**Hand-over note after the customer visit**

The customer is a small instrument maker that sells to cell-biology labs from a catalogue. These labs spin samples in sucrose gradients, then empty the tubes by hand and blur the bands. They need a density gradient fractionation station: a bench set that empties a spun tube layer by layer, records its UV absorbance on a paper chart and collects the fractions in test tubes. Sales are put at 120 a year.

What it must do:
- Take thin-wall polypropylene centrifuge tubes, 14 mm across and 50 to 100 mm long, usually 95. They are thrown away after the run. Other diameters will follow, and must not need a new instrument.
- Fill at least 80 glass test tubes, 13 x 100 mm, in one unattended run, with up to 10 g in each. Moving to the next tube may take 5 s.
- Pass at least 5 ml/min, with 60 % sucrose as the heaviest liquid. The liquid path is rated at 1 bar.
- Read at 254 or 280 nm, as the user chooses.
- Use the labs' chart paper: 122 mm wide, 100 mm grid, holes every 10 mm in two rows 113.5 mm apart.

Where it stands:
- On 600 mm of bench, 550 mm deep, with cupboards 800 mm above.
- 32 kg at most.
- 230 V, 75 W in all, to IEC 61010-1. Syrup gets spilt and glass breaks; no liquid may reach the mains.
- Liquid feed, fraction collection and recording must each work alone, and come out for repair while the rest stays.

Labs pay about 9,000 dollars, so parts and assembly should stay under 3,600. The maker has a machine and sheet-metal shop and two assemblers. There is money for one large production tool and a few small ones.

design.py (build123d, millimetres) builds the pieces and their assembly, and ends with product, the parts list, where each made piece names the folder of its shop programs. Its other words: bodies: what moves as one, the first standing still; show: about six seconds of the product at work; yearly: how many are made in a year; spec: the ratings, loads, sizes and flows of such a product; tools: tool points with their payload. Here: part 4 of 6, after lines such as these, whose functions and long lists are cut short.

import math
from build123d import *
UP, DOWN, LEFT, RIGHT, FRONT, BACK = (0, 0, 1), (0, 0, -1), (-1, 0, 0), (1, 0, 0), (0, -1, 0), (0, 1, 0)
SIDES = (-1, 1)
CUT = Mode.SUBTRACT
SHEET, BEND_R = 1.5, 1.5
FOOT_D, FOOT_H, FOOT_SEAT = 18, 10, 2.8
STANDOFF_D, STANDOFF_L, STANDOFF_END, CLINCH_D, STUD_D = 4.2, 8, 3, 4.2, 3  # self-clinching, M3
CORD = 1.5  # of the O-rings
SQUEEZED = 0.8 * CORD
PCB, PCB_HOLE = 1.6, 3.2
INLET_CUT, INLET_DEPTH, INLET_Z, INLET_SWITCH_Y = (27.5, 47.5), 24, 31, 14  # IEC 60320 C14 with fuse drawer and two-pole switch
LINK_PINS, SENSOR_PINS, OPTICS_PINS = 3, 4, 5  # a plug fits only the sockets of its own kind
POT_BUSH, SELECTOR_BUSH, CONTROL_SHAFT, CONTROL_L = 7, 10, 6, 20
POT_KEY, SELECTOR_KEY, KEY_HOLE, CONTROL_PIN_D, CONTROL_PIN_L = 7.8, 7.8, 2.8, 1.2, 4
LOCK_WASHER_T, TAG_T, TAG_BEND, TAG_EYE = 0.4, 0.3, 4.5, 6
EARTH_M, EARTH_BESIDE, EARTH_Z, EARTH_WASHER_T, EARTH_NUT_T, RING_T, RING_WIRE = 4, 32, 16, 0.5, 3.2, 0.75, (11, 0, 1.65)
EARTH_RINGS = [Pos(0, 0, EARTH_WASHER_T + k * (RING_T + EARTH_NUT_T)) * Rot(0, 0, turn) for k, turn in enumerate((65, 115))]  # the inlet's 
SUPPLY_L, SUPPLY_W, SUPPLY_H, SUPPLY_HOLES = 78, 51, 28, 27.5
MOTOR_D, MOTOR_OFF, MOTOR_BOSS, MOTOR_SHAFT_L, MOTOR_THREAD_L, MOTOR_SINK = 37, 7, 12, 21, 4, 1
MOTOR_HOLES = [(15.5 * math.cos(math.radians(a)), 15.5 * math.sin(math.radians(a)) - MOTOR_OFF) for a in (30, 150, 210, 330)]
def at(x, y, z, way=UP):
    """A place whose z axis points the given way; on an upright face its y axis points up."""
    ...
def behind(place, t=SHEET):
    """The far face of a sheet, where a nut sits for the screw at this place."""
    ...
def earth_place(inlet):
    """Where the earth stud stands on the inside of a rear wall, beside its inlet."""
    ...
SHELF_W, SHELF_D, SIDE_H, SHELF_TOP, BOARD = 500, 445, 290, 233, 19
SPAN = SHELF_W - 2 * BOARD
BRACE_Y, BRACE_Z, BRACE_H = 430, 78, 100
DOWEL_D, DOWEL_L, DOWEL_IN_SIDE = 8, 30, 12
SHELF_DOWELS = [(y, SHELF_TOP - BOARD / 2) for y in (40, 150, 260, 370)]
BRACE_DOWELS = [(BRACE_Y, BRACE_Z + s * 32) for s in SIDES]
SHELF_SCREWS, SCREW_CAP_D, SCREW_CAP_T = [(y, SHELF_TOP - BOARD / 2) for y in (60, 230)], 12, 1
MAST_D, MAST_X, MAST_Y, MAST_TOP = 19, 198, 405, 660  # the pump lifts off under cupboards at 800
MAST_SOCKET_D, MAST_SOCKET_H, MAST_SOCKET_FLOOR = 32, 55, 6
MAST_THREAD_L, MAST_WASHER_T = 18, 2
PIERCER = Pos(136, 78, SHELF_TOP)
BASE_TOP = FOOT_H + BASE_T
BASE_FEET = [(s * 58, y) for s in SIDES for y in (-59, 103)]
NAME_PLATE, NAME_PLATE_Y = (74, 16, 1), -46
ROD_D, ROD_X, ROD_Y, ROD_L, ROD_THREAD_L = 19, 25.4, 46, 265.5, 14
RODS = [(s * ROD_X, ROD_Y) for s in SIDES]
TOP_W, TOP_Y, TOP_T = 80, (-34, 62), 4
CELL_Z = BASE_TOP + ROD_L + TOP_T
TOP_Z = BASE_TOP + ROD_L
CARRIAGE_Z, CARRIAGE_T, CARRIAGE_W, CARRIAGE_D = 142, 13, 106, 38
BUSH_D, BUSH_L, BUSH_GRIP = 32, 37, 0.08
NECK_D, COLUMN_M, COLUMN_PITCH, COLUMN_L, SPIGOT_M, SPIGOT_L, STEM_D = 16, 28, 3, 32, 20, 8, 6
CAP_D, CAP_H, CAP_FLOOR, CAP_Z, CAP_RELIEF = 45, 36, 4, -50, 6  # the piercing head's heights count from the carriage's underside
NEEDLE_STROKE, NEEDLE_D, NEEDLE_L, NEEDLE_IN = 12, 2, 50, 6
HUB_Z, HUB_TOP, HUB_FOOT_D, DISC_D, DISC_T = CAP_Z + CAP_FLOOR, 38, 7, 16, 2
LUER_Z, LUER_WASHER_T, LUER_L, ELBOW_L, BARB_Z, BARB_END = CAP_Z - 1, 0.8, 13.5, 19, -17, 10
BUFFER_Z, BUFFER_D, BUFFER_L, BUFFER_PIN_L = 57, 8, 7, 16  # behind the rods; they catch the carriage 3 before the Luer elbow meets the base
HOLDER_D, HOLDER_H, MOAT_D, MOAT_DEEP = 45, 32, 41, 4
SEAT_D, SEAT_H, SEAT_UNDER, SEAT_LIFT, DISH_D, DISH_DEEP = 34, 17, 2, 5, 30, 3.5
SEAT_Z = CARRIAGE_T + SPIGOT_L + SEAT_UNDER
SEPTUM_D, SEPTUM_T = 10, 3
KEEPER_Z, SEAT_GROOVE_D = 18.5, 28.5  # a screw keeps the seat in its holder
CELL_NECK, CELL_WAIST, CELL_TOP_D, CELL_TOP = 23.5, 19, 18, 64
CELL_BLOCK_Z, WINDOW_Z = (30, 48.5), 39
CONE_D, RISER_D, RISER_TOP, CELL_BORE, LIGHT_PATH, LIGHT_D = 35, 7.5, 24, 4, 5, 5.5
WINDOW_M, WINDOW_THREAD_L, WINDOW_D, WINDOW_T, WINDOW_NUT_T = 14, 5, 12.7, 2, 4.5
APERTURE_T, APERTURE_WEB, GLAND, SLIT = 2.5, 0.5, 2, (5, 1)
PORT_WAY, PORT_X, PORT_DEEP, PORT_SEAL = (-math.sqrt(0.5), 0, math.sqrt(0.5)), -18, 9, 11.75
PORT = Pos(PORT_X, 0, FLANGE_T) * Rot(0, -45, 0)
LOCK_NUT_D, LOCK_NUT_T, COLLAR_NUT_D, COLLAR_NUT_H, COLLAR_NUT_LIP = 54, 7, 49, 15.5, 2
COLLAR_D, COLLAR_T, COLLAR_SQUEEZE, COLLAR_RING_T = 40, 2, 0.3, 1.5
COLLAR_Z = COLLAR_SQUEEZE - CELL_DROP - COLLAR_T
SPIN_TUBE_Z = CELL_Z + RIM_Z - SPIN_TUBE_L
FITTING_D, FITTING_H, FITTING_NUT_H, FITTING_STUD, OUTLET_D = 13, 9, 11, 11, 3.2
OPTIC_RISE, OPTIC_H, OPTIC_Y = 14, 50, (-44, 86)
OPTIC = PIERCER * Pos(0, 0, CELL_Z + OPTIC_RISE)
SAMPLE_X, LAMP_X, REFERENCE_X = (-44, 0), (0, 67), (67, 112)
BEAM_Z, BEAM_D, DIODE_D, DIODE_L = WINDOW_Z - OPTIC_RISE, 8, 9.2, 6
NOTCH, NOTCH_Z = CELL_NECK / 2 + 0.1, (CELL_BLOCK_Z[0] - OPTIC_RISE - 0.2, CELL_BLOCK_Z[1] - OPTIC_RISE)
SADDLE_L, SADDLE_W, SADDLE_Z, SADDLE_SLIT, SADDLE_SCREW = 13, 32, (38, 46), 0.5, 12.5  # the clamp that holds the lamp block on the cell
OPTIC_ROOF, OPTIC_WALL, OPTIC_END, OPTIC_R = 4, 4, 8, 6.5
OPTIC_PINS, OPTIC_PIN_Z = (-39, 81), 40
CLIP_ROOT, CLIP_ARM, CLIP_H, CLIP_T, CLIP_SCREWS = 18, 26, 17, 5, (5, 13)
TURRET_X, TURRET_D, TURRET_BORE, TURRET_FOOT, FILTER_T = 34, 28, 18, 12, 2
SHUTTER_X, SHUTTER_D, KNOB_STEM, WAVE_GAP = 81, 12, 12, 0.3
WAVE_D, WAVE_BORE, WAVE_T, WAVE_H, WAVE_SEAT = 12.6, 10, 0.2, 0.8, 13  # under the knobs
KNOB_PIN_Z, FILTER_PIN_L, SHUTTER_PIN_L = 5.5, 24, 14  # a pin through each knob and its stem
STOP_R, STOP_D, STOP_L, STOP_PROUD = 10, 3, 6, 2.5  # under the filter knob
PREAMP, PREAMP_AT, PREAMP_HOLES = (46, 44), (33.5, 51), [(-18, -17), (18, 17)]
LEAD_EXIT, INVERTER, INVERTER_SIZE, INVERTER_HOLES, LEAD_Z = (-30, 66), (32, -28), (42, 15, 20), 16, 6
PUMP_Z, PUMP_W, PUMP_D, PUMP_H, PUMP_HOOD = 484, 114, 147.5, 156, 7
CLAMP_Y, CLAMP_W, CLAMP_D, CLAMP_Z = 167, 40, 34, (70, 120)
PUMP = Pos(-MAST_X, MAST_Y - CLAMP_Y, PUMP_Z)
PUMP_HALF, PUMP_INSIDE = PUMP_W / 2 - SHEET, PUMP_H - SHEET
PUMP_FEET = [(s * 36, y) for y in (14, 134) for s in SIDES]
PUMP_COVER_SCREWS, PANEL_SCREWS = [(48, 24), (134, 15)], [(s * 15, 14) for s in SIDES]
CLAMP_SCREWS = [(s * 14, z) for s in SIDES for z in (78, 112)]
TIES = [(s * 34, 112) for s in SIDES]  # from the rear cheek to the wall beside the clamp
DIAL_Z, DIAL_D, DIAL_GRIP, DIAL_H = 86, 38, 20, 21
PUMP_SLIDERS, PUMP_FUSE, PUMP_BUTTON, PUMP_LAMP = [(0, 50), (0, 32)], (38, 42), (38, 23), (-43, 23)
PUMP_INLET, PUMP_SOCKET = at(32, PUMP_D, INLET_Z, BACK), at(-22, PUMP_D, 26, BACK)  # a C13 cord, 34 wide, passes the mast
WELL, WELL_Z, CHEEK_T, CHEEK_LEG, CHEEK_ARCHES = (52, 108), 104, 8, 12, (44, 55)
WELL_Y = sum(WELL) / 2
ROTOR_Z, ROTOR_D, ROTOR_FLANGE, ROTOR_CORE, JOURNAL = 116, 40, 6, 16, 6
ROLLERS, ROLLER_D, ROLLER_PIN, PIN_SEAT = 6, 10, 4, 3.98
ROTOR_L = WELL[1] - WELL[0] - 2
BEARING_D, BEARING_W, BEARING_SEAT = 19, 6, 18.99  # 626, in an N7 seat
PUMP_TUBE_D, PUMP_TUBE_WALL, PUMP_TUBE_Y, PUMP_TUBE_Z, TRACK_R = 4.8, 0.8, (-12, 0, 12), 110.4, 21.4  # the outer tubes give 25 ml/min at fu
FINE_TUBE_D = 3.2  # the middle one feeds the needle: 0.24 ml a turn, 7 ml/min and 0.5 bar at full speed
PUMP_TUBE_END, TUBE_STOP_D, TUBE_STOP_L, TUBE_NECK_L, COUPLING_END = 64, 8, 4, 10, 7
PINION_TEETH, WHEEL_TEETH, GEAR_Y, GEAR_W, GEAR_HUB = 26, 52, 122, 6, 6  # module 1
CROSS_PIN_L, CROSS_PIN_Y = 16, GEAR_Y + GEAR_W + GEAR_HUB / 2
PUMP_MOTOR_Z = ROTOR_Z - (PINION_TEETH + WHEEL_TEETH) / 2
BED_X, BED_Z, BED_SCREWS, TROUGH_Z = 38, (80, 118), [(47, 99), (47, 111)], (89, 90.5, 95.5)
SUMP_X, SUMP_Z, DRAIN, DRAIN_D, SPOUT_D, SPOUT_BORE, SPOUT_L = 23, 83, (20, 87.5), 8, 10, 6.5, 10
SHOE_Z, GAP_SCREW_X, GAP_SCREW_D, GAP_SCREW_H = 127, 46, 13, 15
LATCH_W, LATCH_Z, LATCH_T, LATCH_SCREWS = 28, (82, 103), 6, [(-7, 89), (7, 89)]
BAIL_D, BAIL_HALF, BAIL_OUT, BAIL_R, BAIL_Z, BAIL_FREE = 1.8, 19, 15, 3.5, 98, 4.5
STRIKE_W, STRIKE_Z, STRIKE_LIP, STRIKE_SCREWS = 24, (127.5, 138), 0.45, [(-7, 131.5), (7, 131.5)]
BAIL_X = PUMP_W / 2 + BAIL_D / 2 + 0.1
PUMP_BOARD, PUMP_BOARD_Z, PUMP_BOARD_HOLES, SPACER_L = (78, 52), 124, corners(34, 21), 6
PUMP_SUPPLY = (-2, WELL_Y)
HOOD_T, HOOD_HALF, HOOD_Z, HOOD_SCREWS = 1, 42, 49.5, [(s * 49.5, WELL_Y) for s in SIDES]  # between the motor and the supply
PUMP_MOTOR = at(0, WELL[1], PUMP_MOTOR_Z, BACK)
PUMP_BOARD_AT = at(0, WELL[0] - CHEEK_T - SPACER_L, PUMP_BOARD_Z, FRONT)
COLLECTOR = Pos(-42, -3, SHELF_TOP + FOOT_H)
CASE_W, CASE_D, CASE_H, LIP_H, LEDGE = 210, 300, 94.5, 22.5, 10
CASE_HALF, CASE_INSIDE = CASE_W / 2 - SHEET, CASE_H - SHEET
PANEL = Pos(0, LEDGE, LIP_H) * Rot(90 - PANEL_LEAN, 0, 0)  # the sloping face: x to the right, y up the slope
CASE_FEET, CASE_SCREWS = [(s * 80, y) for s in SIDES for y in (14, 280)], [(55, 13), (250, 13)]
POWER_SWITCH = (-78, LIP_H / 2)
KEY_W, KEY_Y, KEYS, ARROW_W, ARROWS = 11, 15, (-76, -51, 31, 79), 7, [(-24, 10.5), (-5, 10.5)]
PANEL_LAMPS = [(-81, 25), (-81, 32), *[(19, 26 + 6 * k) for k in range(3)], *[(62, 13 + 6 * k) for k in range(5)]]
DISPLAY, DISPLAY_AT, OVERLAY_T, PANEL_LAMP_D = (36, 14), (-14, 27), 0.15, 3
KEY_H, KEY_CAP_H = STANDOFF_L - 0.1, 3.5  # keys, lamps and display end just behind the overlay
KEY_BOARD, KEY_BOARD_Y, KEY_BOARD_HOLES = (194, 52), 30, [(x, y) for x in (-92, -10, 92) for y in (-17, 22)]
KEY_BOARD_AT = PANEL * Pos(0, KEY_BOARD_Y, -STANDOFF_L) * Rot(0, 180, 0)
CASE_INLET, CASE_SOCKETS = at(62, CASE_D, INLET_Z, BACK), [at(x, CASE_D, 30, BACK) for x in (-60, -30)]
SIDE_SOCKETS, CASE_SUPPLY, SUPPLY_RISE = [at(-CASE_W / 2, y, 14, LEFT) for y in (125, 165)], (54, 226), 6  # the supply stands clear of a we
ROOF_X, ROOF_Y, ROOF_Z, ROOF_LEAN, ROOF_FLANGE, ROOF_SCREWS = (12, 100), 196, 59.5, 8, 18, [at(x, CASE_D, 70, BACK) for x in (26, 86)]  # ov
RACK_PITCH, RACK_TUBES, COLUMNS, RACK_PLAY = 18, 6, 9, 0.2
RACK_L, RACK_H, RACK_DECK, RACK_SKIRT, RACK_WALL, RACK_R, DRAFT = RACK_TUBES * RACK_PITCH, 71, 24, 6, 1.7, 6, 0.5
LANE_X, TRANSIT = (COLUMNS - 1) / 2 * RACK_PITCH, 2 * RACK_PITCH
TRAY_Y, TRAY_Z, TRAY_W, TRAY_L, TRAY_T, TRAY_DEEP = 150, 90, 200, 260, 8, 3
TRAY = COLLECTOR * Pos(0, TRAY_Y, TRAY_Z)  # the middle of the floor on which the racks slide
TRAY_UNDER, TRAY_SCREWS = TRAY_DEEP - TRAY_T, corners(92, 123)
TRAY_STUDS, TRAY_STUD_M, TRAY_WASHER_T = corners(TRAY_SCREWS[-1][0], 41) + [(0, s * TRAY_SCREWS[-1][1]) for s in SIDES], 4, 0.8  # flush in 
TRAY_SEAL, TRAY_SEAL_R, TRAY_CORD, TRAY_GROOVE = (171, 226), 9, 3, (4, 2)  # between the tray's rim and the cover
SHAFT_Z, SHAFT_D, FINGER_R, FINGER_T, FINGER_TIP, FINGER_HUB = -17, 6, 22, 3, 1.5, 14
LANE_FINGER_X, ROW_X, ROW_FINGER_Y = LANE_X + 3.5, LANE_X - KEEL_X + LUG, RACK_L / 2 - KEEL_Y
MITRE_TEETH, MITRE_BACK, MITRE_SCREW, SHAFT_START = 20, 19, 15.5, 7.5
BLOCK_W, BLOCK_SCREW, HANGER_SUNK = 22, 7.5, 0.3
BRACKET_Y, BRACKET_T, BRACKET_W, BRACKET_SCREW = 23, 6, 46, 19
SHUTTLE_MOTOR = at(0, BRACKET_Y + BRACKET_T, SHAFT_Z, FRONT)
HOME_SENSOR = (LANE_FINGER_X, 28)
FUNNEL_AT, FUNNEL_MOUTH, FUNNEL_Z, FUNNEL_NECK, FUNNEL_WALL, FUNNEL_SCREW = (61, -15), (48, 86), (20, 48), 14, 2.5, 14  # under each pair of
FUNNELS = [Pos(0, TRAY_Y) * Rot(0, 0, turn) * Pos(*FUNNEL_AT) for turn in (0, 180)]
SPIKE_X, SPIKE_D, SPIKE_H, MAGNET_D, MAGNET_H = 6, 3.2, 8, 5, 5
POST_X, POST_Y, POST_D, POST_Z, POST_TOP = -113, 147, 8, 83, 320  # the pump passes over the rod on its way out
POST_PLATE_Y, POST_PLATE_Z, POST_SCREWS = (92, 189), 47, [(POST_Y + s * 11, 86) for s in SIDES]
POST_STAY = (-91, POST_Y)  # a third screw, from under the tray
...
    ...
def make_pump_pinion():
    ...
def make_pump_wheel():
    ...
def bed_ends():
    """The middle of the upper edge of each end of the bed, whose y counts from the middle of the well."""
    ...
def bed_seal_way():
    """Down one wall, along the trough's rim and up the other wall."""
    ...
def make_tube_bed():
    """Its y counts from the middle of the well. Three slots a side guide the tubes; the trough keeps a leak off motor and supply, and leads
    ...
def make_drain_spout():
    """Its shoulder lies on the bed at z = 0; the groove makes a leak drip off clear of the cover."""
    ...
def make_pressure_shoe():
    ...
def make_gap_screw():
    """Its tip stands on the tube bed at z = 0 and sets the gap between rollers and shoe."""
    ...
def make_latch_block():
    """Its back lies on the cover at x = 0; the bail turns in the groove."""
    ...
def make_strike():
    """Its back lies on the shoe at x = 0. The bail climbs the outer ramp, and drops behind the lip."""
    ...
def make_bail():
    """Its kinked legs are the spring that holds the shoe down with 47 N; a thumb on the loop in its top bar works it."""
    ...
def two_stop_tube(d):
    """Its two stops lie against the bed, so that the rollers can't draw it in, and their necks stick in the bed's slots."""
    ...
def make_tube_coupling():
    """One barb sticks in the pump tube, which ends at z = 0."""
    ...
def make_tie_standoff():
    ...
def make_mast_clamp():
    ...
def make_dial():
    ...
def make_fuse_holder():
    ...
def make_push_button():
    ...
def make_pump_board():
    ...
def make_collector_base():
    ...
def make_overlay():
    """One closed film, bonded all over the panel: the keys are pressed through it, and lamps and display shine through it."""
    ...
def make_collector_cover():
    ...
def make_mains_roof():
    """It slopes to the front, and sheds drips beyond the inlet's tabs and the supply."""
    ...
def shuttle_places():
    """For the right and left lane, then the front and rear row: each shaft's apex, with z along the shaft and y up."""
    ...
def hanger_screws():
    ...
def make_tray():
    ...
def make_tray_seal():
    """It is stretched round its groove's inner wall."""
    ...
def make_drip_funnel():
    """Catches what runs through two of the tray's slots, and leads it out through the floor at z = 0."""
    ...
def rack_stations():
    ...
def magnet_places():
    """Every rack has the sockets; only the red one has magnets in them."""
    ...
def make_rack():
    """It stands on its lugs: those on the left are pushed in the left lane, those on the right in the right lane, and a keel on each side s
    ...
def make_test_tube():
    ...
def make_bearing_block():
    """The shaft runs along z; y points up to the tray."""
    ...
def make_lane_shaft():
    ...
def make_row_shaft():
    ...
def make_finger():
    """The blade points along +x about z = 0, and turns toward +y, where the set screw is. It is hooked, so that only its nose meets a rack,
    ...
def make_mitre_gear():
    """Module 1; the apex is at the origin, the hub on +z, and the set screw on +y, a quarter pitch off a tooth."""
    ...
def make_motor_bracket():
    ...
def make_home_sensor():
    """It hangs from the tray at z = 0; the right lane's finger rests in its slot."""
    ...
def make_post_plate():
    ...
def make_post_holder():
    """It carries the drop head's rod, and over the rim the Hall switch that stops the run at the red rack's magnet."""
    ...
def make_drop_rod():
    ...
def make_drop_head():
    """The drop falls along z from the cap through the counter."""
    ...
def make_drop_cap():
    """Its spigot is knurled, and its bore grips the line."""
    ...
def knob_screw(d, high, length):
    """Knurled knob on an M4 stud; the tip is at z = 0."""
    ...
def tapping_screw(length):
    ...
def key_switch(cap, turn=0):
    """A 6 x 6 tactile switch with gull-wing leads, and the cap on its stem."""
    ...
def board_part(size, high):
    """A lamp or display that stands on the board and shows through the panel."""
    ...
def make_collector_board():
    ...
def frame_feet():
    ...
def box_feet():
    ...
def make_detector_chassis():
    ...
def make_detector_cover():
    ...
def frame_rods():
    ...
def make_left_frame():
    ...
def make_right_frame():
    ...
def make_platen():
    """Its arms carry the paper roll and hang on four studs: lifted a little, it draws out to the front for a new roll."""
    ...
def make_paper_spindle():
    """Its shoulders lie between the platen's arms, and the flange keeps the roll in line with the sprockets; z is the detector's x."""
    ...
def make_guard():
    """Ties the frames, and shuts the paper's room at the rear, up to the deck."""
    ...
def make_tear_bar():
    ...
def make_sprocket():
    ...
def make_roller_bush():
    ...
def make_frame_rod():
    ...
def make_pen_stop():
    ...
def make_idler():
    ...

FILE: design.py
def make_chart_paper():
    """The web that runs from the roll over the roller and hangs down in front; x = 0 is its middle."""
    roller, spindle, r = Vector(ROLL_Y, ROLL_Z), Vector(*SPINDLE), ROLL_D / 2 + 0.02
    lean = math.atan2((spindle - roller).Y, (spindle - roller).X) + math.acos((r - PAPER_ROLL_D / 2) / (spindle - roller).length)
    out = Vector(math.cos(lean), math.sin(lean))
    with BuildPart() as paper:
        with BuildSketch(Plane.YZ):
            with BuildLine():
                ends = []
                for radius in (r, r + PAPER_T):
                    ends += [spindle + out * (PAPER_ROLL_D / 2 + radius - r), Vector(ROLL_Y - radius, PAPER_END)]
                    Line(ends[-2], roller + out * radius)
                    ThreePointArc(roller + out * radius, roller + Vector(0, radius), roller + Vector(-radius, 0))
                    Line(roller + Vector(-radius, 0), ends[-1])
                Line(ends[0], ends[2])
                Line(ends[1], ends[3])
            make_face()
        extrude(amount=PAPER_W / 2, both=True)
        for s in SIDES:
            x = s * (ROLL_HALF + SPROCKET_T / 2)
            bored([at(x, ROLL_Y - r - 1, ROLL_Z - (k + 0.5) * PAPER_PITCH, FRONT) for k in range(1, 8)], 3, 2)
            block((x - 1.5, x + 1.5), (-20, ROLL_Y + 20), (TEAR_Z - 2, ROLL_Z + 20), CUT)  # the perforations on the roller run together
    return paper.part


def control_knob(d, room):
    with BuildPart() as knob:
        turned((0, 2), (d + 1, 2), (d + 1, 6), (d, 7), (d - 1, KNOB_H, 0.6), (0, KNOB_H))
        knob_bore(room)
        flutes(10, d, 3, 0.9, (9, KNOB_H))
        block((-0.4, 0.4), (d / 2, d), (2, 7), CUT)  # index
    return knob.part


def selector_holes():
    return [(SELECTOR_OFF + x, -y) for x, y in SELECTOR_PINS]


def make_selector_board():
    return circuit_board(SELECTOR_BOARD, selector_holes(), CONTROL_PIN_D + 0.2)


def make_detector_board():
    return circuit_board(MAIN_BOARD, MAIN_BOARD_HOLES)


if __name__ == "__main__":
    m3x4, m3x5, m3x6, m3x8, m3_nut, clinch_nut = pan_screw(3, 4), pan_screw(3, 5), pan_screw(3, 6), pan_screw(3, 8), hex_nut(3, 5.5, 2.4), make_clinch_nut()
    foot, thumbscrew, standoff = make_foot(), make_thumbscrew(), ring(STANDOFF_D, 3, STANDOFF_L)
    inlet, supply, lock_washer, washered_screw = make_inlet(), make_supply(), ring(6, 3.2, LOCK_WASHER_T), Pos(0, 0, LOCK_WASHER_T) * m3x6
    socket, plug = ({pins: make(pins) for pins in (LINK_PINS, SENSOR_PINS, OPTICS_PINS)} for make in (keyed_socket, keyed_plug))
    slide_switch, pilot_lamp, rocker_housing, rocker = make_slide_switch(), make_pilot_lamp(), make_rocker_housing(), make_rocker()
    pot, pot_nut, control_shaft = panel_control(16.5, 8.5, POT_BUSH, POT_KEY), panel_nut(POT_BUSH), make_control_shaft()
    earth_stud, earth_washer, inlet_rocker = Pos(0, 0, -SHEET) * clinch_stud(EARTH_M, 12), ring(8, 4.3, EARTH_WASHER_T), Pos(0, INLET_SWITCH_Y, 1) * rocker
    earth_tag, earth_nut = make_ring_terminal(), Pos(0, 0, RING_T) * hex_nut(EARTH_M, 7, EARTH_NUT_T)
    pump_earth, case_earth, box_earth = PUMP * earth_place(PUMP_INLET), COLLECTOR * earth_place(CASE_INLET), DETECTOR * earth_place(BOX_INLET)
    gear_motor, gear_motor_shaft = make_gear_motor(), make_gear_motor_shaft()
    m3_grub, m3x10, m3x12, m4x8 = set_screw(4), cap_screw(3, 10), cap_screw(3, 12), cap_screw(4, 8)
    dowel, wood_screw, mast, mast_socket = pin(DOWEL_D, DOWEL_L), make_wood_screw(), make_mast(), make_mast_socket()
    shelf_screws, screw_cap = [at(s * SHELF_W / 2, y, z, (s, 0, 0)) for s in SIDES for y, z in SHELF_SCREWS], make_screw_cap()
    mast_washer, mast_bolt = ring(24, 8.4, MAST_WASHER_T), cap_screw(8, 40)
    guide_rod, carriage_bush, rod_screw = make_guide_rod(), make_carriage_bush(), flat_screw(6, 16)
    window, window_seal, window_nut = ring(WINDOW_D, 0, WINDOW_T), o_ring(10.5), make_window_nut()
    buffers = [PIERCER * at(x, y + ROD_D / 2, BASE_TOP + BUFFER_Z, BACK) for x, y in RODS]
    carriage, cell = PIERCER * Pos(0, 0, CARRIAGE_Z), PIERCER * Pos(0, 0, CELL_Z)
    pockets = [cell * at(s * LIGHT_PATH / 2, 0, WINDOW_Z, (s, 0, 0)) for s in SIDES]
    latch_clip, optic_pin, diode, light_filter = make_latch_clip(), pin(4, 12), ring(DIODE_D, 0, DIODE_L), ring(BEAM_D, 0, FILTER_T)
    knob_washer, seam_plug, seam_socket, turret = wave_washer(WAVE_D, WAVE_BORE, WAVE_T, WAVE_H), seam_connector(True), seam_connector(False), OPTIC * Pos(TURRET_X, 0)
    optic_screws = [OPTIC * at(*p, 0, DOWN) for x in (SAMPLE_X, LAMP_X, REFERENCE_X) for p in floor_screws(x)]
    diodes, diode_sleeve = [OPTIC * at(x, 0, BEAM_Z, way) for x, way in ((-NOTCH - 1, LEFT), (SHUTTER_X + 7, RIGHT))], make_diode_sleeve()
    ground_tag = OPTIC * behind(side_screws()[2], OPTIC_WALL)
    rotor = PUMP * at(0, WELL_Y, ROTOR_Z, BACK)
    bearings = [rotor * Pos(0, 0, z) for z in (-ROTOR_L / 2 - 1 - BEARING_W, ROTOR_L / 2 + 1)]
    pump_sides = [PUMP * Pos(0, WELL_Y) * Rot(0, 0, turn) for turn in (180, 0)]
    pump_face = lambda x, z: PUMP * at(x, 0, z, FRONT)
    pump_screws = [PUMP * at(s * PUMP_W / 2, y, z, (s, 0, 0)) for s in SIDES for y, z in PUMP_COVER_SCREWS]
    case_screws = [COLLECTOR * at(s * CASE_W / 2, y, z, (s, 0, 0)) for s in SIDES for y, z in CASE_SCREWS]
    box_screws = [DETECTOR * at(s * BOX_W / 2, y, z, (s, 0, 0)) for s in SIDES for y, z in BOX_SCREWS]
    dial_place = PUMP * at(0, SHEET, DIAL_Z, FRONT) * Rot(0, 0, 180)
    pump_wheel = PUMP * at(0, GEAR_Y, ROTOR_Z, BACK)
    pump_pinion = PUMP * at(0, GEAR_Y, PUMP_MOTOR_Z, BACK)
    outer_ring, inner_ring, roller, roller_pin = ring(BEARING_D, 10.3, BEARING_W), ring(10.2, JOURNAL, BEARING_W), make_pump_roller(), pin(ROLLER_PIN, 50)
    pump_tie, gap_screw, latch_block, bail, pump_tube = make_tie_standoff(), make_gap_screw(), make_latch_block(), make_bail(), two_stop_tube(PUMP_TUBE_D)
    strike, spacer, m3x16, bed_seal = make_strike(), ring(6, 3.2, SPACER_L), cap_screw(3, 16), sealing_cord(CORD, bed_seal_way())
    rack, test_tube, mitre_gear, finger, bearing_block = make_rack(), make_test_tube(), make_mitre_gear(), make_finger(), make_bearing_block()
    lane_shaft, row_shaft, hanger_screw, knob_nut = make_lane_shaft(), make_row_shaft(), flat_screw(3, 12), hex_nut(4, *KNOB_NUT)
    racks = [TRAY * Pos(k * RACK_PITCH, s * RACK_L / 2) for s in SIDES for k in range(-3, 4)]
    racks += [TRAY * Pos(s * LANE_X, s * (RACK_L / 2 - TRANSIT)) for s in SIDES]
    shafts = [TRAY * p for p in shuttle_places()]
    turned_shafts = shafts[:2] + [p * Rot(0, 0, 180) for p in shafts[2:]]
    mitres = [TRAY * at(0, 0, SHAFT_Z, BACK), *turned_shafts, *[p * Pos(0, 0, ROW_X) * Rot(0, 180, 0) for p in shafts[:2]]]
    fingers = [p * Pos(0, 0, z) for p, z in zip(turned_shafts, (LANE_FINGER_X, LANE_FINGER_X, ROW_FINGER_Y, ROW_FINGER_Y))]
    on_board = lambda x, y: COLLECTOR * PANEL * Pos(x, y, -STANDOFF_L)
    key, arrow_key, panel_lamp = key_switch(KEY_W), key_switch(ARROW_W, 45), board_part(PANEL_LAMP_D, KEY_H)
    drip_funnel, supply_feet = make_drip_funnel(), [COLLECTOR * Pos(CASE_SUPPLY[0] + s * SUPPLY_HOLES, CASE_SUPPLY[1]) for s in SIDES]
    drop_head = COLLECTOR * Pos(*DROP_AT, DROP_Z)
    box_face, box_control = lambda x, z: DETECTOR * at(x, 0, z, FRONT), lambda x, z: DETECTOR * at(x, SHEET, z, FRONT)
    pen_place, clutch = DETECTOR * Pos(CHART_X + PEN_AT, 0), DETECTOR * at(THUMB_X, STEPPER_Y, ROLL_Z, RIGHT) * Rot(0, 0, 180 / STEP_TEETH)
    along_roller = lambda x: DETECTOR * at(x, ROLL_Y, ROLL_Z, RIGHT)
    frame_insides, platen_stud = list(zip(FRAME_X, (RIGHT, LEFT))), clinch_stud(STUD_D, 6)
    frame_faces = [(FRAME_X[0] - FRAME_T, LEFT), (FRAME_X[1] + FRAME_T, RIGHT)]
    selector, selector_nut, knob, knob_cap = panel_control(SELECTOR_D, SELECTOR_DEPTH, SELECTOR_BUSH, SELECTOR_KEY, SELECTOR_PINS), panel_nut(SELECTOR_BUSH), control_knob(KNOB_D, 14.6), ring(KNOB_D - 6, 0, 0.8)
    frame_rod, roller_bush, sprocket, idler, idler_screw, pen_stop = make_frame_rod(), make_roller_bush(), make_sprocket(), make_idler(), shoulder_screw(16, 4), make_pen_stop()
    pen_pot, servo, main_board = DETECTOR * Pos(CHART_X, DRUM_Y, DECK_Z - SHEET), DETECTOR * Pos(SERVO_X, DRUM_Y, DECK_Z - SHEET), DETECTOR * Pos(*MAIN_BOARD_AT)
    selector_board, blind_standoff = make_selector_board(), make_blind_standoff()
    assembly = Compound(children=[
        Pos(0, 0, SHELF_TOP) * make_shelf_board(),  # Shelf board-1
        Pos(-SPAN / 2, 0, 0) * make_left_side(),  # Left side-1
        Pos(SPAN / 2, 0, 0) * make_right_side(),  # Right side-1
        Pos(0, BRACE_Y, BRACE_Z) * make_rear_brace(),  # Rear brace-1
        *[at(s * (SPAN / 2 + DOWEL_IN_SIDE), y, z, (-s, 0, 0)) * dowel for s in SIDES for y, z in SHELF_DOWELS],  # Shelf dowel
        *[at(s * (SPAN / 2 + DOWEL_IN_SIDE), y, z, (-s, 0, 0)) * dowel for s in SIDES for y, z in BRACE_DOWELS],  # Brace dowel
        *[at(s * SHELF_W / 2, BRACE_Y, BRACE_Z, (s, 0, 0)) * wood_screw for s in SIDES],  # Brace screw
        *[p * wood_screw for p in shelf_screws],  # Shelf screw
        *[p * screw_cap for p in shelf_screws],  # Screw cap
        *[Pos(s * MAST_X, MAST_Y, SHELF_TOP) * mast_socket for s in SIDES],  # Mast socket
        *[Pos(s * MAST_X, MAST_Y, SHELF_TOP + MAST_SOCKET_FLOOR) * mast for s in SIDES],  # Mast
        *[at(s * MAST_X, MAST_Y, SHELF_TOP - BOARD, DOWN) * mast_washer for s in SIDES],  # Mast washer
        *[at(s * MAST_X, MAST_Y, SHELF_TOP - BOARD - MAST_WASHER_T, DOWN) * mast_bolt for s in SIDES],  # Mast bolt
        PIERCER * Pos(0, 0, FOOT_H) * make_piercer_base(),  # Piercer base-1
        *[PIERCER * Pos(x, y, FOOT_H) * foot for x, y in BASE_FEET],  # Piercer foot
        *[PIERCER * at(x, y, FOOT_H - FOOT_SEAT, DOWN) * m3x8 for x, y in BASE_FEET],  # Piercer foot screw
        PIERCER * Pos(0, NAME_PLATE_Y, BASE_TOP) * make_name_plate(),  # Name plate-1
        *[PIERCER * Pos(x, y, BASE_TOP) * guide_rod for x, y in RODS],  # Guide rod
        *[p * Pos(0, 0, BUFFER_L - BUFFER_PIN_L) * pin(4, BUFFER_PIN_L) for p in buffers],  # Buffer pin
        *[p * ring(BUFFER_D, 3.8, BUFFER_L) for p in buffers],  # Buffer
        *[PIERCER * at(x, y, FOOT_H, DOWN) * flat_screw(6, 20) for x, y in RODS],  # Base screw
        PIERCER * Pos(0, 0, TOP_Z) * make_top_plate(),  # Top plate-1
        *[PIERCER * Pos(x, y, CELL_Z) * rod_screw for x, y in RODS],  # Top plate screw
        carriage * make_carriage(),  # Carriage-1
        *[carriage * Pos(x, y, CARRIAGE_T / 2) * carriage_bush for x, y in RODS],  # Carriage bush
        carriage * at(-ROD_X - BUSH_D / 2 - 10, ROD_Y, CARRIAGE_T / 2, LEFT) * set_screw(10, 5),  # Bush screw-1
        carriage * at(ROD_X + ROD_D / 2, ROD_Y, CARRIAGE_T / 2, RIGHT) * thumbscrew,  # Thumbscrew-1
        carriage * at(NECK_D / 2, 0, CARRIAGE_T / 2, RIGHT) * thumbscrew,  # Thumbscrew-2
        carriage * make_centre_column(),  # Centre column-1
        carriage * Pos(0, 0, CAP_Z) * make_bottom_cap(),  # Bottom cap-1
        carriage * Pos(0, 0, HUB_Z) * make_needle_hub(),  # Needle hub-1
        carriage * Pos(0, 0, HUB_Z + HUB_TOP - NEEDLE_IN) * make_needle(),  # Needle-1
        carriage * Pos(0, 0, LUER_Z) * ring(9, 4.3, LUER_WASHER_T),  # Luer washer-1
        carriage * Pos(0, 0, LUER_Z) * make_luer_fitting(),  # Luer fitting-1
        carriage * Pos(0, 0, LUER_Z) * make_luer_elbow(),  # Luer elbow-1
        carriage * Pos(0, 0, CARRIAGE_T) * make_bottom_holder(),  # Bottom holder-1
        carriage * Pos(0, 0, CARRIAGE_T + SPIGOT_L) * make_seat_spring(),  # Seat spring-1
        carriage * Pos(0, 0, SEAT_Z) * make_septum_seat(),  # Septum seat-1
        carriage * at(0, HOLDER_D / 2, CARRIAGE_T + KEEPER_Z, BACK) * m3x8,  # Seat keeper-1
        carriage * Pos(0, 0, SEAT_Z + SEAT_H - DISH_DEEP - SEPTUM_T) * make_septum(),  # Septum-1
        PIERCER * Pos(0, 0, SPIN_TUBE_Z) * make_spin_tube(),  # Centrifuge tube-1
        cell * make_cell_body(),  # Cell body-1
        cell * Pos(0, 0, -TOP_T - LOCK_NUT_T) * make_locking_nut(),  # Locking nut-1
        cell * Pos(0, 0, COLLAR_Z) * make_collar(),  # Collar-1
        cell * Pos(0, 0, COLLAR_Z - COLLAR_RING_T) * make_collar_ring(),  # Collar ring-1
        cell * Pos(0, 0, COLLAR_Z - COLLAR_RING_T - COLLAR_NUT_LIP) * make_collar_nut(),  # Collar nut-1
        *[p * window for p in pockets],  # Window
        *[p * Pos(0, 0, WINDOW_T + SQUEEZED / 2) * window_seal for p in pockets],  # Window seal
        pockets[0] * Pos(0, 0, WINDOW_T) * make_aperture(),  # Aperture-1
        pockets[1] * Pos(0, 0, WINDOW_T) * make_window_ring(),  # Window ring-1
        *[p * Pos(0, 0, WINDOW_T + APERTURE_T) * window_nut for p in pockets],  # Window nut
        cell * PORT * Pos(0, 0, -PORT_SEAL) * o_ring(2),  # Port seal-1
        cell * PORT * make_port_plug(),  # Port plug-1
        cell * Pos(0, 0, CELL_TOP - SQUEEZED / 2) * o_ring(6),  # Connector seal-1
        cell * Pos(0, 0, CELL_TOP) * make_lead_connector(),  # Lead connector-1
        cell * Pos(0, 0, CELL_TOP + FITTING_H + 7) * make_ferrule(),  # Ferrule-1
        cell * Pos(0, 0, CELL_TOP + FITTING_H + 0.5) * make_connector_nut(),  # Connector nut-1
        OPTIC * make_sample_block(),  # Sample block-1
        OPTIC * make_lamp_block(),  # Lamp block-1
        OPTIC * make_reference_block(),  # Reference block-1
        OPTIC * make_cell_clamp(),  # Cell clamp-1
        *[OPTIC * p * cap_screw(3, 20) for p in saddle_screws(-SADDLE_L)],  # Cell clamp screw
        OPTIC * make_sample_floor(),  # Sample floor-1
        OPTIC * make_lamp_floor(),  # Lamp floor-1
        OPTIC * make_reference_floor(),  # Reference floor-1
        *[p * lock_washer for p in optic_screws],  # Optic floor washer
        *[p * washered_screw for p in optic_screws],  # Optic floor screw
        *[OPTIC * at(x - 6, y, OPTIC_PIN_Z, RIGHT) * optic_pin for x in LAMP_X for y in OPTIC_PINS],  # Block pin
        *[OPTIC * seam_place(x, way) * seam_plug for x, way in zip(LAMP_X, (LEFT, RIGHT))],  # Seam plug
        *[OPTIC * seam_place(x, way) * seam_socket for x, way in zip(LAMP_X, (RIGHT, LEFT))],  # Seam socket
        OPTIC * at(SAMPLE_X[0] + OPTIC_WALL, 0, BEAM_Z, RIGHT) * make_tag_strip(),  # Tag strip-1
        *[OPTIC * p * flat_screw(3, 8) for p in side_screws()],  # Side screw
        ground_tag * lock_washer,  # Ground washer-1
        ground_tag * Pos(0, 0, LOCK_WASHER_T) * make_solder_tag(),  # Ground tag-1
        ground_tag * Pos(0, 0, LOCK_WASHER_T + TAG_T) * m3_nut,  # Ground nut-1
        *[OPTIC * p * latch_clip for p in latch_places()],  # Latch clip
        *[OPTIC * p * Pos(-back, 0, CLIP_T) * flat_screw(3, 10) for p in latch_places() for back in CLIP_SCREWS],  # Clip screw
        *[p * diode for p in diodes],  # Photodiode
        *[p * diode_sleeve for p in diodes],  # Diode sleeve
        turret * make_filter_turret(),  # Filter turret-1
        *[turret * Rot(0, 0, a) * at(TURRET_D / 2 - 4, 0, BEAM_Z, RIGHT) * light_filter for a in (0, 180)],  # Short filter
        *[turret * Rot(0, 0, a) * at(TURRET_D / 2 - 4, 0, BEAM_Z, RIGHT) * light_filter for a in (90, 270)],  # Long filter
        *[OPTIC * Pos(x, 0, OPTIC_H + WAVE_GAP - WAVE_H) * knob_washer for x in (TURRET_X, SHUTTER_X)],  # Wave washer
        turret * Pos(0, -STOP_R, OPTIC_H + STOP_PROUD - STOP_L) * pin(STOP_D, STOP_L),  # Filter stop-1
        turret * Pos(0, 0, OPTIC_H + WAVE_GAP) * make_filter_knob(),  # Filter knob-1
        turret * at(0, FILTER_PIN_L / 2, OPTIC_H + WAVE_GAP + KNOB_PIN_Z, BACK) * spring_pin(FILTER_PIN_L),  # Filter knob pin-1
        OPTIC * Pos(SHUTTER_X, 0) * make_shutter(),  # Shutter-1
        OPTIC * Pos(SHUTTER_X, 0, OPTIC_H + WAVE_GAP) * make_shutter_knob(),  # Shutter knob-1
        OPTIC * at(SHUTTER_X, SHUTTER_PIN_L / 2, OPTIC_H + WAVE_GAP + KNOB_PIN_Z, BACK) * spring_pin(SHUTTER_PIN_L),  # Shutter knob pin-1
        turret * Pos(0, 0, SHEET) * make_mercury_lamp(),  # Mercury lamp-1
        turret * at(0, 0, 0, DOWN) * m3x6,  # Lamp screw-1
        *[OPTIC * Pos(PREAMP_AT[0] + x, PREAMP_AT[1] + y) * standoff for x, y in PREAMP_HOLES],  # Preamp standoff
        OPTIC * Pos(*PREAMP_AT, STANDOFF_L) * make_preamp_board(),  # Preamp board-1
        *[OPTIC * Pos(PREAMP_AT[0] + x, PREAMP_AT[1] + y, STANDOFF_L + PCB) * m3x6 for x, y in PREAMP_HOLES],  # Preamp screw
        OPTIC * at(*LEAD_EXIT, 0, DOWN) * make_relief_bushing(),  # Strain relief-1
        OPTIC * Pos(*INVERTER, SHEET) * make_inverter(),  # Lamp inverter-1
        *[OPTIC * at(INVERTER[0] + s * INVERTER_HOLES, INVERTER[1], 0, DOWN) * m3x6 for s in SIDES],  # Inverter screw
        PUMP * make_pump_chassis(),  # Pump chassis-1
        *[PUMP * behind(at(s * PUMP_HALF, *PUMP_COVER_SCREWS[1], (s, 0, 0))) * clinch_nut for s in SIDES],  # Pump tab nut
        *[PUMP * Pos(x, y, SHEET) * clinch_nut for x, y in PUMP_FEET[2:]],  # Pump foot nut
        PUMP * make_pump_panel(),  # Pump panel-1
        *[PUMP * Pos(x, y, 2 * SHEET) * clinch_nut for x, y in PUMP_FEET[:2] + PANEL_SCREWS],  # Panel nut
        *[PUMP * at(x, y, 0, DOWN) * lock_washer for x, y in PANEL_SCREWS],  # Panel washer
        *[PUMP * at(x, y, 0, DOWN) * washered_screw for x, y in PANEL_SCREWS],  # Panel screw
        PUMP * make_left_pump_cover(),  # Left pump cover-1
        PUMP * make_right_pump_cover(),  # Right pump cover-1
        *[p * lock_washer for p in pump_screws],  # Pump cover washer
        *[p * washered_screw for p in pump_screws],  # Pump cover screw
        *[PUMP * Pos(x, y) * foot for x, y in PUMP_FEET],  # Pump foot
        *[PUMP * at(x, y, -FOOT_SEAT, DOWN) * m3x8 for x, y in PUMP_FEET],  # Pump foot screw
        PUMP * make_front_cheek(),  # Front cheek-1
        PUMP * make_rear_cheek(),  # Rear cheek-1
        *[PUMP * at(x, y, 0, DOWN) * pan_screw(4, 8) for x, y in cheek_feet()],  # Cheek screw
        *[PUMP * at(x, WELL[1] + CHEEK_T, z, BACK) * pump_tie for x, z in TIES],  # Tie
        *[PUMP * at(x, PUMP_D, z, BACK) * pan_screw(4, 8) for x, z in TIES],  # Tie screw
        *[p * outer_ring for p in bearings],  # Rotor bearing outer ring
        *[p * inner_ring for p in bearings],  # Rotor bearing inner ring
        rotor * make_pump_rotor(),  # Pump rotor-1
        *[rotor * p * roller for p in roller_places()],  # Pump roller
        *[rotor * p * Pos(0, 0, -25) * roller_pin for p in roller_places()],  # Roller pin
        pump_wheel * make_pump_wheel(),  # Pump wheel-1

        PUMP * Pos(0, CROSS_PIN_Y, ROTOR_Z + CROSS_PIN_L / 2) * spring_pin(CROSS_PIN_L),  # Wheel pin-1
        pump_pinion * make_pump_pinion(),  # Pump pinion-1
        pump_pinion * at(0, 2.5 + 4, (0.5 - GEAR_HUB) / 2, BACK) * m3_grub,  # Pinion screw-1
        PUMP * PUMP_MOTOR * gear_motor,  # Pump motor-1
        PUMP * PUMP_MOTOR * gear_motor_shaft,  # Pump motor shaft-1
        *[PUMP * PUMP_MOTOR * Pos(x, y, CHEEK_T - MOTOR_SINK) * m3x10 for x, y in MOTOR_HOLES],  # Pump motor screw
        PUMP * Pos(0, WELL_Y) * make_tube_bed(),  # Tube bed-1
        *[PUMP * Pos(0, WELL_Y) * p * Pos(0, 0, -SQUEEZED / 2) * bed_seal for p in bed_ends()],  # Bed seal
        PUMP * at(PUMP_HALF, WELL_Y + DRAIN[0], DRAIN[1], RIGHT) * make_drain_spout(),  # Drain spout-1
        *[PUMP * at(s * x, y, z, way) * m3x16 for y, way in ((WELL[0] - CHEEK_T, FRONT), (WELL[1] + CHEEK_T, BACK)) for s in SIDES for x, z in BED_SCREWS],  # Bed screw
        *[PUMP * Pos(0, WELL_Y + y) * pump_tube for y in PUMP_TUBE_Y[::2]],  # Pump tube
        PUMP * Pos(0, WELL_Y) * two_stop_tube(FINE_TUBE_D),  # Fine pump tube-1
        PUMP * at(PUMP_TUBE_END, WELL_Y, PUMP_TUBE_Z, RIGHT) * make_tube_coupling(),  # Tube coupling-1
        PUMP * Pos(0, WELL_Y) * make_pressure_shoe(),  # Pressure shoe-1
        *[p * Pos(GAP_SCREW_X, 0, BED_Z[1] - 2) * gap_screw for p in pump_sides],  # Gap screw
        *[p * Pos(PUMP_W / 2, 0) * strike for p in pump_sides],  # Strike
        *[p * at(PUMP_W / 2 + LATCH_T, y, z, RIGHT) * m3x12 for p in pump_sides for y, z in STRIKE_SCREWS],  # Strike screw
        *[p * Pos(PUMP_W / 2, 0) * latch_block for p in pump_sides],  # Latch block
        *[p * at(PUMP_W / 2 + LATCH_T, y, z, RIGHT) * m3x16 for p in pump_sides for y, z in LATCH_SCREWS],  # Latch screw
        *[p * Pos(BAIL_X, 0, BAIL_Z) * bail for p in pump_sides],  # Bail
        PUMP * make_mast_clamp(),  # Mast clamp-1
        *[PUMP * at(x, PUMP_D - SHEET, z, FRONT) * m4x8 for x, z in CLAMP_SCREWS],  # Mast clamp screw
        PUMP * at(MAST_D / 2, CLAMP_Y, sum(CLAMP_Z) / 2, RIGHT) * thumbscrew,  # Thumbscrew-3
        dial_place * pot,  # Speed control-1
        dial_place * pot_nut,  # Speed control nut-1
        dial_place * control_shaft,  # Speed control shaft-1
        dial_place * make_dial(),  # Dial-1
        *[pump_face(*p) * slide_switch for p in PUMP_SLIDERS],  # Pump switch
        pump_face(*PUMP_FUSE) * make_fuse_holder(),  # Motor fuse-1
        pump_face(*PUMP_BUTTON) * make_push_button(),  # Full speed button-1
        pump_face(*PUMP_LAMP) * pilot_lamp,  # Pump lamp-1
        PUMP * PUMP_INLET * inlet,  # Pump inlet-1
        PUMP * PUMP_INLET * inlet_rocker,  # Pump mains rocker-1
        PUMP * PUMP_SOCKET * socket[LINK_PINS],  # Pump socket-1
        PUMP * PUMP_SOCKET * plug[LINK_PINS],  # Pump plug-1
        pump_earth * earth_stud,  # Pump earth stud-1
        pump_earth * earth_washer,  # Pump earth washer-1
        *[pump_earth * p * earth_tag for p in EARTH_RINGS],  # Pump earth tag
        *[pump_earth * p * earth_nut for p in EARTH_RINGS],  # Pump earth nut
        PUMP * Pos(*PUMP_SUPPLY, SHEET) * supply,  # Pump supply-1
        *[PUMP * at(PUMP_SUPPLY[0] + s * SUPPLY_HOLES, WELL_Y, 0, DOWN) * m3x4 for s in SIDES],  # Pump supply screw
        PUMP * make_supply_hood(),  # Supply hood-1
        *[PUMP * Pos(x, y, SHEET + HOOD_T) * clinch_nut for x, y in HOOD_SCREWS],  # Hood nut
        *[PUMP * at(x, y, 0, DOWN) * lock_washer for x, y in HOOD_SCREWS],  # Hood washer
        *[PUMP * at(x, y, 0, DOWN) * washered_screw for x, y in HOOD_SCREWS],  # Hood screw
        PUMP * PUMP_BOARD_AT * make_pump_board(),  # Pump board-1
        *[PUMP * PUMP_BOARD_AT * Pos(x, y, -SPACER_L) * spacer for x, y in PUMP_BOARD_HOLES],  # Board spacer
        *[PUMP * PUMP_BOARD_AT * Pos(x, y, PCB) * m3x12 for x, y in PUMP_BOARD_HOLES],  # Pump board screw
        COLLECTOR * make_collector_base(),  # Collector base-1
        *[COLLECTOR * behind(at(s * CASE_HALF, y, z, (s, 0, 0))) * clinch_nut for s in SIDES for y, z in CASE_SCREWS],  # Collector tab nut
        *[COLLECTOR * Pos(x, y, SHEET) * clinch_nut for x, y in CASE_FEET],  # Collector foot nut
        COLLECTOR * PANEL * Pos(0, 0, OVERLAY_T) * make_overlay(),  # Overlay-1
        COLLECTOR * make_collector_cover(),  # Collector cover-1
        *[p * lock_washer for p in case_screws],  # Collector cover washer
        *[p * washered_screw for p in case_screws],  # Collector cover screw
        *[COLLECTOR * Pos(x, y) * foot for x, y in CASE_FEET],  # Collector foot
        *[COLLECTOR * at(x, y, -FOOT_SEAT, DOWN) * m3x6 for x, y in CASE_FEET],  # Collector foot screw
        COLLECTOR * at(POWER_SWITCH[0], 0, POWER_SWITCH[1], FRONT) * rocker_housing,  # Power switch-1
        COLLECTOR * at(POWER_SWITCH[0], 0, POWER_SWITCH[1], FRONT) * rocker,  # Power rocker-1
        COLLECTOR * CASE_INLET * inlet,  # Collector inlet-1
        COLLECTOR * CASE_INLET * inlet_rocker,  # Collector mains rocker-1
        *[COLLECTOR * p * socket[SENSOR_PINS] for p in SIDE_SOCKETS],  # Collector socket
        *[COLLECTOR * p * plug[SENSOR_PINS] for p in SIDE_SOCKETS],  # Collector plug
        *[COLLECTOR * p * socket[LINK_PINS] for p in CASE_SOCKETS],  # Collector link socket
        *[COLLECTOR * p * plug[LINK_PINS] for p in CASE_SOCKETS],  # Collector link plug
        case_earth * earth_stud,  # Collector earth stud-1
        case_earth * earth_washer,  # Collector earth washer-1
        *[case_earth * p * earth_tag for p in EARTH_RINGS],  # Collector earth tag
        *[case_earth * p * earth_nut for p in EARTH_RINGS],  # Collector earth nut
        COLLECTOR * Pos(*CASE_SUPPLY, SHEET + SUPPLY_RISE) * supply,  # Collector supply-1
        *[p * Pos(0, 0, SHEET) * ring(6, 3.2, SUPPLY_RISE) for p in supply_feet],  # Supply spacer
        *[p * at(0, 0, 0, DOWN) * pan_screw(3, 10) for p in supply_feet],  # Collector supply screw
        COLLECTOR * make_mains_roof(),  # Mains roof-1
        *[COLLECTOR * behind(p, 2 * SHEET) * clinch_nut for p in ROOF_SCREWS],  # Roof nut
        *[COLLECTOR * p * lock_washer for p in ROOF_SCREWS],  # Roof washer
        *[COLLECTOR * p * washered_screw for p in ROOF_SCREWS],  # Roof screw
        *[COLLECTOR * p * drip_funnel for p in FUNNELS],  # Drip funnel
        *[COLLECTOR * p * at(0, s * FUNNEL_SCREW, 0, DOWN) * tapping_screw(9.5) for p in FUNNELS for s in SIDES],  # Funnel screw
        COLLECTOR * KEY_BOARD_AT * make_collector_board(),  # Collector board-1
        *[COLLECTOR * KEY_BOARD_AT * Pos(x, y, -STANDOFF_L) * blind_standoff for x, y in KEY_BOARD_HOLES],  # Collector standoff
        *[COLLECTOR * KEY_BOARD_AT * Pos(x, y, PCB) * m3x6 for x, y in KEY_BOARD_HOLES],  # Collector board screw
        on_board(KEYS[0], KEY_Y) * key,  # Run key-1
        *[on_board(x, KEY_Y) * key for x in KEYS[1:]],  # Key
        *[on_board(*p) * arrow_key for p in ARROWS],  # Arrow key
        *[on_board(*p) * panel_lamp for p in PANEL_LAMPS],  # Panel lamp
        on_board(*DISPLAY_AT) * board_part(DISPLAY, KEY_H),  # Display-1
        TRAY * make_tray(),  # Tray-1
        *[COLLECTOR * Pos(x, TRAY_Y + y, CASE_H) * cap_screw(5, 16) for x, y in TRAY_SCREWS],  # Tray screw
        *[TRAY * at(x, y, TRAY_UNDER, DOWN) * lock_nut(5, 8, 4.7, 6.2) for x, y in TRAY_SCREWS],  # Tray nut
        TRAY * Pos(0, 0, TRAY_DEEP - TRAY_GROOVE[1] / 2) * make_tray_seal(),  # Tray seal-1
        *[COLLECTOR * at(x, TRAY_Y + y, CASE_H, DOWN) * clinch_stud(TRAY_STUD_M, 16) for x, y in TRAY_STUDS],  # Tray stud
        *[TRAY * at(x, y, TRAY_UNDER, DOWN) * ring(9, 4.3, TRAY_WASHER_T) for x, y in TRAY_STUDS],  # Stud washer
        *[TRAY * at(x, y, TRAY_UNDER - TRAY_WASHER_T, DOWN) * lock_nut(TRAY_STUD_M, 7, 3.2, 5) for x, y in TRAY_STUDS],  # Stud nut
        *[TRAY * Pos(*p, -HANGER_SUNK) * hanger_screw for p in hanger_screws()],  # Hanger screw
        *[p * Pos(0, 0, ROW_X / 2) * bearing_block for p in shafts],  # Bearing block
        *[p * lane_shaft for p in turned_shafts[:2]],  # Lane shaft
        *[p * row_shaft for p in turned_shafts[2:]],  # Row shaft
        *[p * mitre_gear for p in mitres],  # Mitre gear
        *[p * at(0, 6.5, MITRE_SCREW, BACK) * m3_grub for p in mitres],  # Mitre screw
        *[p * finger for p in fingers],  # Finger
        *[p * at(0, 6.5, 4.5, BACK) * m3_grub for p in fingers],  # Finger screw
        TRAY * make_motor_bracket(),  # Motor bracket-1
        TRAY * SHUTTLE_MOTOR * gear_motor,  # Shuttle motor-1
        TRAY * SHUTTLE_MOTOR * gear_motor_shaft,  # Shuttle motor shaft-1
        *[TRAY * SHUTTLE_MOTOR * Pos(x, y, BRACKET_T - MOTOR_SINK) * cap_screw(3, 8) for x, y in MOTOR_HOLES],  # Shuttle motor screw
        TRAY * Pos(*HOME_SENSOR, TRAY_UNDER) * make_home_sensor(),  # Home sensor-1
        *[p * rack for p in racks[:-1]],  # Rack
        racks[-1] * rack,  # Red rack-1
        *[racks[-1] * p * magnet(MAGNET_D, MAGNET_H) for p in magnet_places()],  # Rack magnet
        *[p * Pos(0, y, RACK_DECK) * test_tube for p in racks for y in rack_stations()],  # Test tube
        COLLECTOR * at(-CASE_W / 2 - SHEET, 0, 0, RIGHT) * make_post_plate(),  # Post plate-1
        COLLECTOR * make_post_holder(),  # Post holder-1
        *[COLLECTOR * at(-CASE_HALF, y, z, RIGHT) * tapping_screw(13) for y, z in POST_SCREWS],  # Post screw
        COLLECTOR * at(*POST_STAY, TRAY_Z + TRAY_UNDER, DOWN) * tapping_screw(19),  # Post stay screw-1
        COLLECTOR * at(*END_SENSOR, LEFT) * Pos(0, 0, 0.5) * ring(8, 0, END_SENSOR_L - 0.5),  # End sensor-1
        COLLECTOR * Pos(POST_X, POST_Y, POST_Z) * make_drop_rod(),  # Drop rod-1
        COLLECTOR * at(POST_X - KNOB_NUT_SEAT, POST_Y, POST_KNOB_Z, RIGHT) * knob_nut,  # Knob nut-1
        COLLECTOR * at(POST_X - POST_D / 2, POST_Y, POST_KNOB_Z, LEFT) * knob_screw(18, 8, 16),  # Post knob-1
        drop_head * make_drop_head(),  # Drop head-1
        drop_head * Pos(0, 0, DROP_H + 6) * make_drop_cap(),  # Drop cap-1
        drop_head * Pos(0, 0, 1) * ring(28, DROP_BORE, 9),  # Drop counter-1
        COLLECTOR * at(POST_X - KNOB_NUT_SEAT, POST_Y, DROP_Z + HEAD_KNOB_Z, RIGHT) * knob_nut,  # Knob nut-2
        COLLECTOR * at(POST_X - POST_D / 2, POST_Y, DROP_Z + HEAD_KNOB_Z, LEFT) * knob_screw(12, 6, 12),  # Head knob-1
        DETECTOR * make_detector_chassis(),  # Detector chassis-1
        *[DETECTOR * behind(at(s * BOX_HALF, y, z, (s, 0, 0))) * clinch_nut for s in SIDES for y, z in BOX_SCREWS],  # Detector tab nut
        *[DETECTOR * Pos(x, y, SHEET) * clinch_nut for x, y in box_feet()],  # Detector foot nut
        DETECTOR * make_detector_cover(),  # Detector cover-1
        *[p * lock_washer for p in box_screws],  # Detector cover washer
        *[p * washered_screw for p in box_screws],  # Detector cover screw
        *[DETECTOR * Pos(x, y) * foot for x, y in box_feet()],  # Detector foot
        *[DETECTOR * at(x, y, -FOOT_SEAT, DOWN) * m3x6 for x, y in box_feet()],  # Detector foot screw
        *[box_control(*p) * selector for p in SELECTORS],  # Selector
        *[box_control(*p) * selector_nut for p in SELECTORS],  # Selector nut
        *[box_control(*p) * control_shaft for p in SELECTORS],  # Selector shaft
        *[box_control(*p) * SELECTOR_BOARD_AT * selector_board for p in SELECTORS],  # Selector board
        *[box_control(*p) * pot for p in TRIMMERS],  # Trimmer
        *[box_control(*p) * pot_nut for p in TRIMMERS],  # Trimmer nut
        *[box_control(*p) * control_shaft for p in TRIMMERS],  # Trimmer shaft
        *[box_control(*p) * knob for p in SELECTORS + TRIMMERS[:1]],  # Knob
        *[box_control(*p) * Pos(0, 0, KNOB_H) * knob_cap for p in SELECTORS + TRIMMERS[:1]],  # Knob cap
        box_control(*TRIMMERS[1]) * control_knob(TRIM_KNOB_D, 11.2),  # Offset knob-1
        box_face(*LAMP_SWITCH) * Rot(0, 0, 90) * rocker_housing,  # Lamp switch-1
        box_face(*LAMP_SWITCH) * Rot(0, 0, 90) * rocker,  # Lamp rocker-1
        box_face(*FILTER_SWITCH) * slide_switch,  # Noise filter switch-1
        *[box_face(*p) * pilot_lamp for p in BOX_LAMPS],  # Detector lamp
        DETECTOR * BOX_INLET * inlet,  # Detector inlet-1
        DETECTOR * BOX_INLET * inlet_rocker,  # Detector mains rocker-1
        DETECTOR * BOX_SOCKETS[0] * socket[LINK_PINS],  # Detector link socket-1
        DETECTOR * BOX_SOCKETS[0] * plug[LINK_PINS],  # Detector link plug-1
        DETECTOR * BOX_SOCKETS[1] * socket[OPTICS_PINS],  # Detector socket-1
        DETECTOR * BOX_SOCKETS[1] * plug[OPTICS_PINS],  # Detector plug-1
        box_earth * earth_stud,  # Detector earth stud-1
        box_earth * earth_washer,  # Detector earth washer-1
        *[box_earth * p * earth_tag for p in EARTH_RINGS],  # Detector earth tag
        *[box_earth * p * earth_nut for p in EARTH_RINGS],  # Detector earth nut
        DETECTOR * Pos(*BOX_SUPPLY, SHEET) * supply,  # Detector supply-1
        *[DETECTOR * at(BOX_SUPPLY[0] + s * SUPPLY_HOLES, BOX_SUPPLY[1], 0, DOWN) * m3x4 for s in SIDES],  # Detector supply screw
        *[main_board * Pos(x, y) * standoff for x, y in MAIN_BOARD_HOLES],  # Detector standoff
        main_board * Pos(0, 0, STANDOFF_L) * make_detector_board(),  # Detector board-1
        *[main_board * Pos(x, y, STANDOFF_L + PCB) * m3x6 for x, y in MAIN_BOARD_HOLES],  # Detector board screw
        DETECTOR * make_left_frame(),  # Left frame-1
        DETECTOR * make_right_frame(),  # Right frame-1
        *[DETECTOR * Pos(x, y, SHEET + FRAME_T) * clinch_nut for x, y in frame_feet()],  # Frame foot nut
        *[DETECTOR * at(x, TEAR_SCREW_Y, TEAR_Z, way) * clinch_nut for x, way in frame_insides],  # Tear bar nut
        *[DETECTOR * STEPPER * Pos(s * STEPPER_EARS, -STEPPER_OFF, FRAME_T) * clinch_nut for s in SIDES],  # Stepper nut
        *[DETECTOR * at(x, y, z, way) * Pos(0, 0, -FRAME_T) * platen_stud for x, way in frame_insides for y, z in PLATEN_STUDS],  # Platen stud
        *[DETECTOR * at(x, y, 0, DOWN) * m3x6 for x, y in frame_feet()],  # Frame foot screw
        *[DETECTOR * at(x, y, z, way) * m3x6 for x, way in frame_faces for y, z in frame_rods() + GUARD_SCREWS + DECK_SCREWS],  # Frame screw
        *[DETECTOR * at(FRAME_X[0], y, z, RIGHT) * frame_rod for y, z in frame_rods()],  # Frame rod
        DETECTOR * make_guard(),  # Guard-1
        *[DETECTOR * at(x, y, z, way) * Pos(0, 0, SHEET) * clinch_nut for x, way in frame_insides for y, z in GUARD_SCREWS],  # Guard nut
        DETECTOR * make_platen(),  # Platen-1
        DETECTOR * at(0, *SPINDLE, RIGHT) * make_paper_spindle(),  # Paper spindle-1
        DETECTOR * make_tear_bar(),  # Tear bar-1
        *[DETECTOR * at(x, TEAR_SCREW_Y, TEAR_Z, way) * Pos(0, 0, SHEET) * m3x5 for x, way in frame_faces],  # Tear bar screw
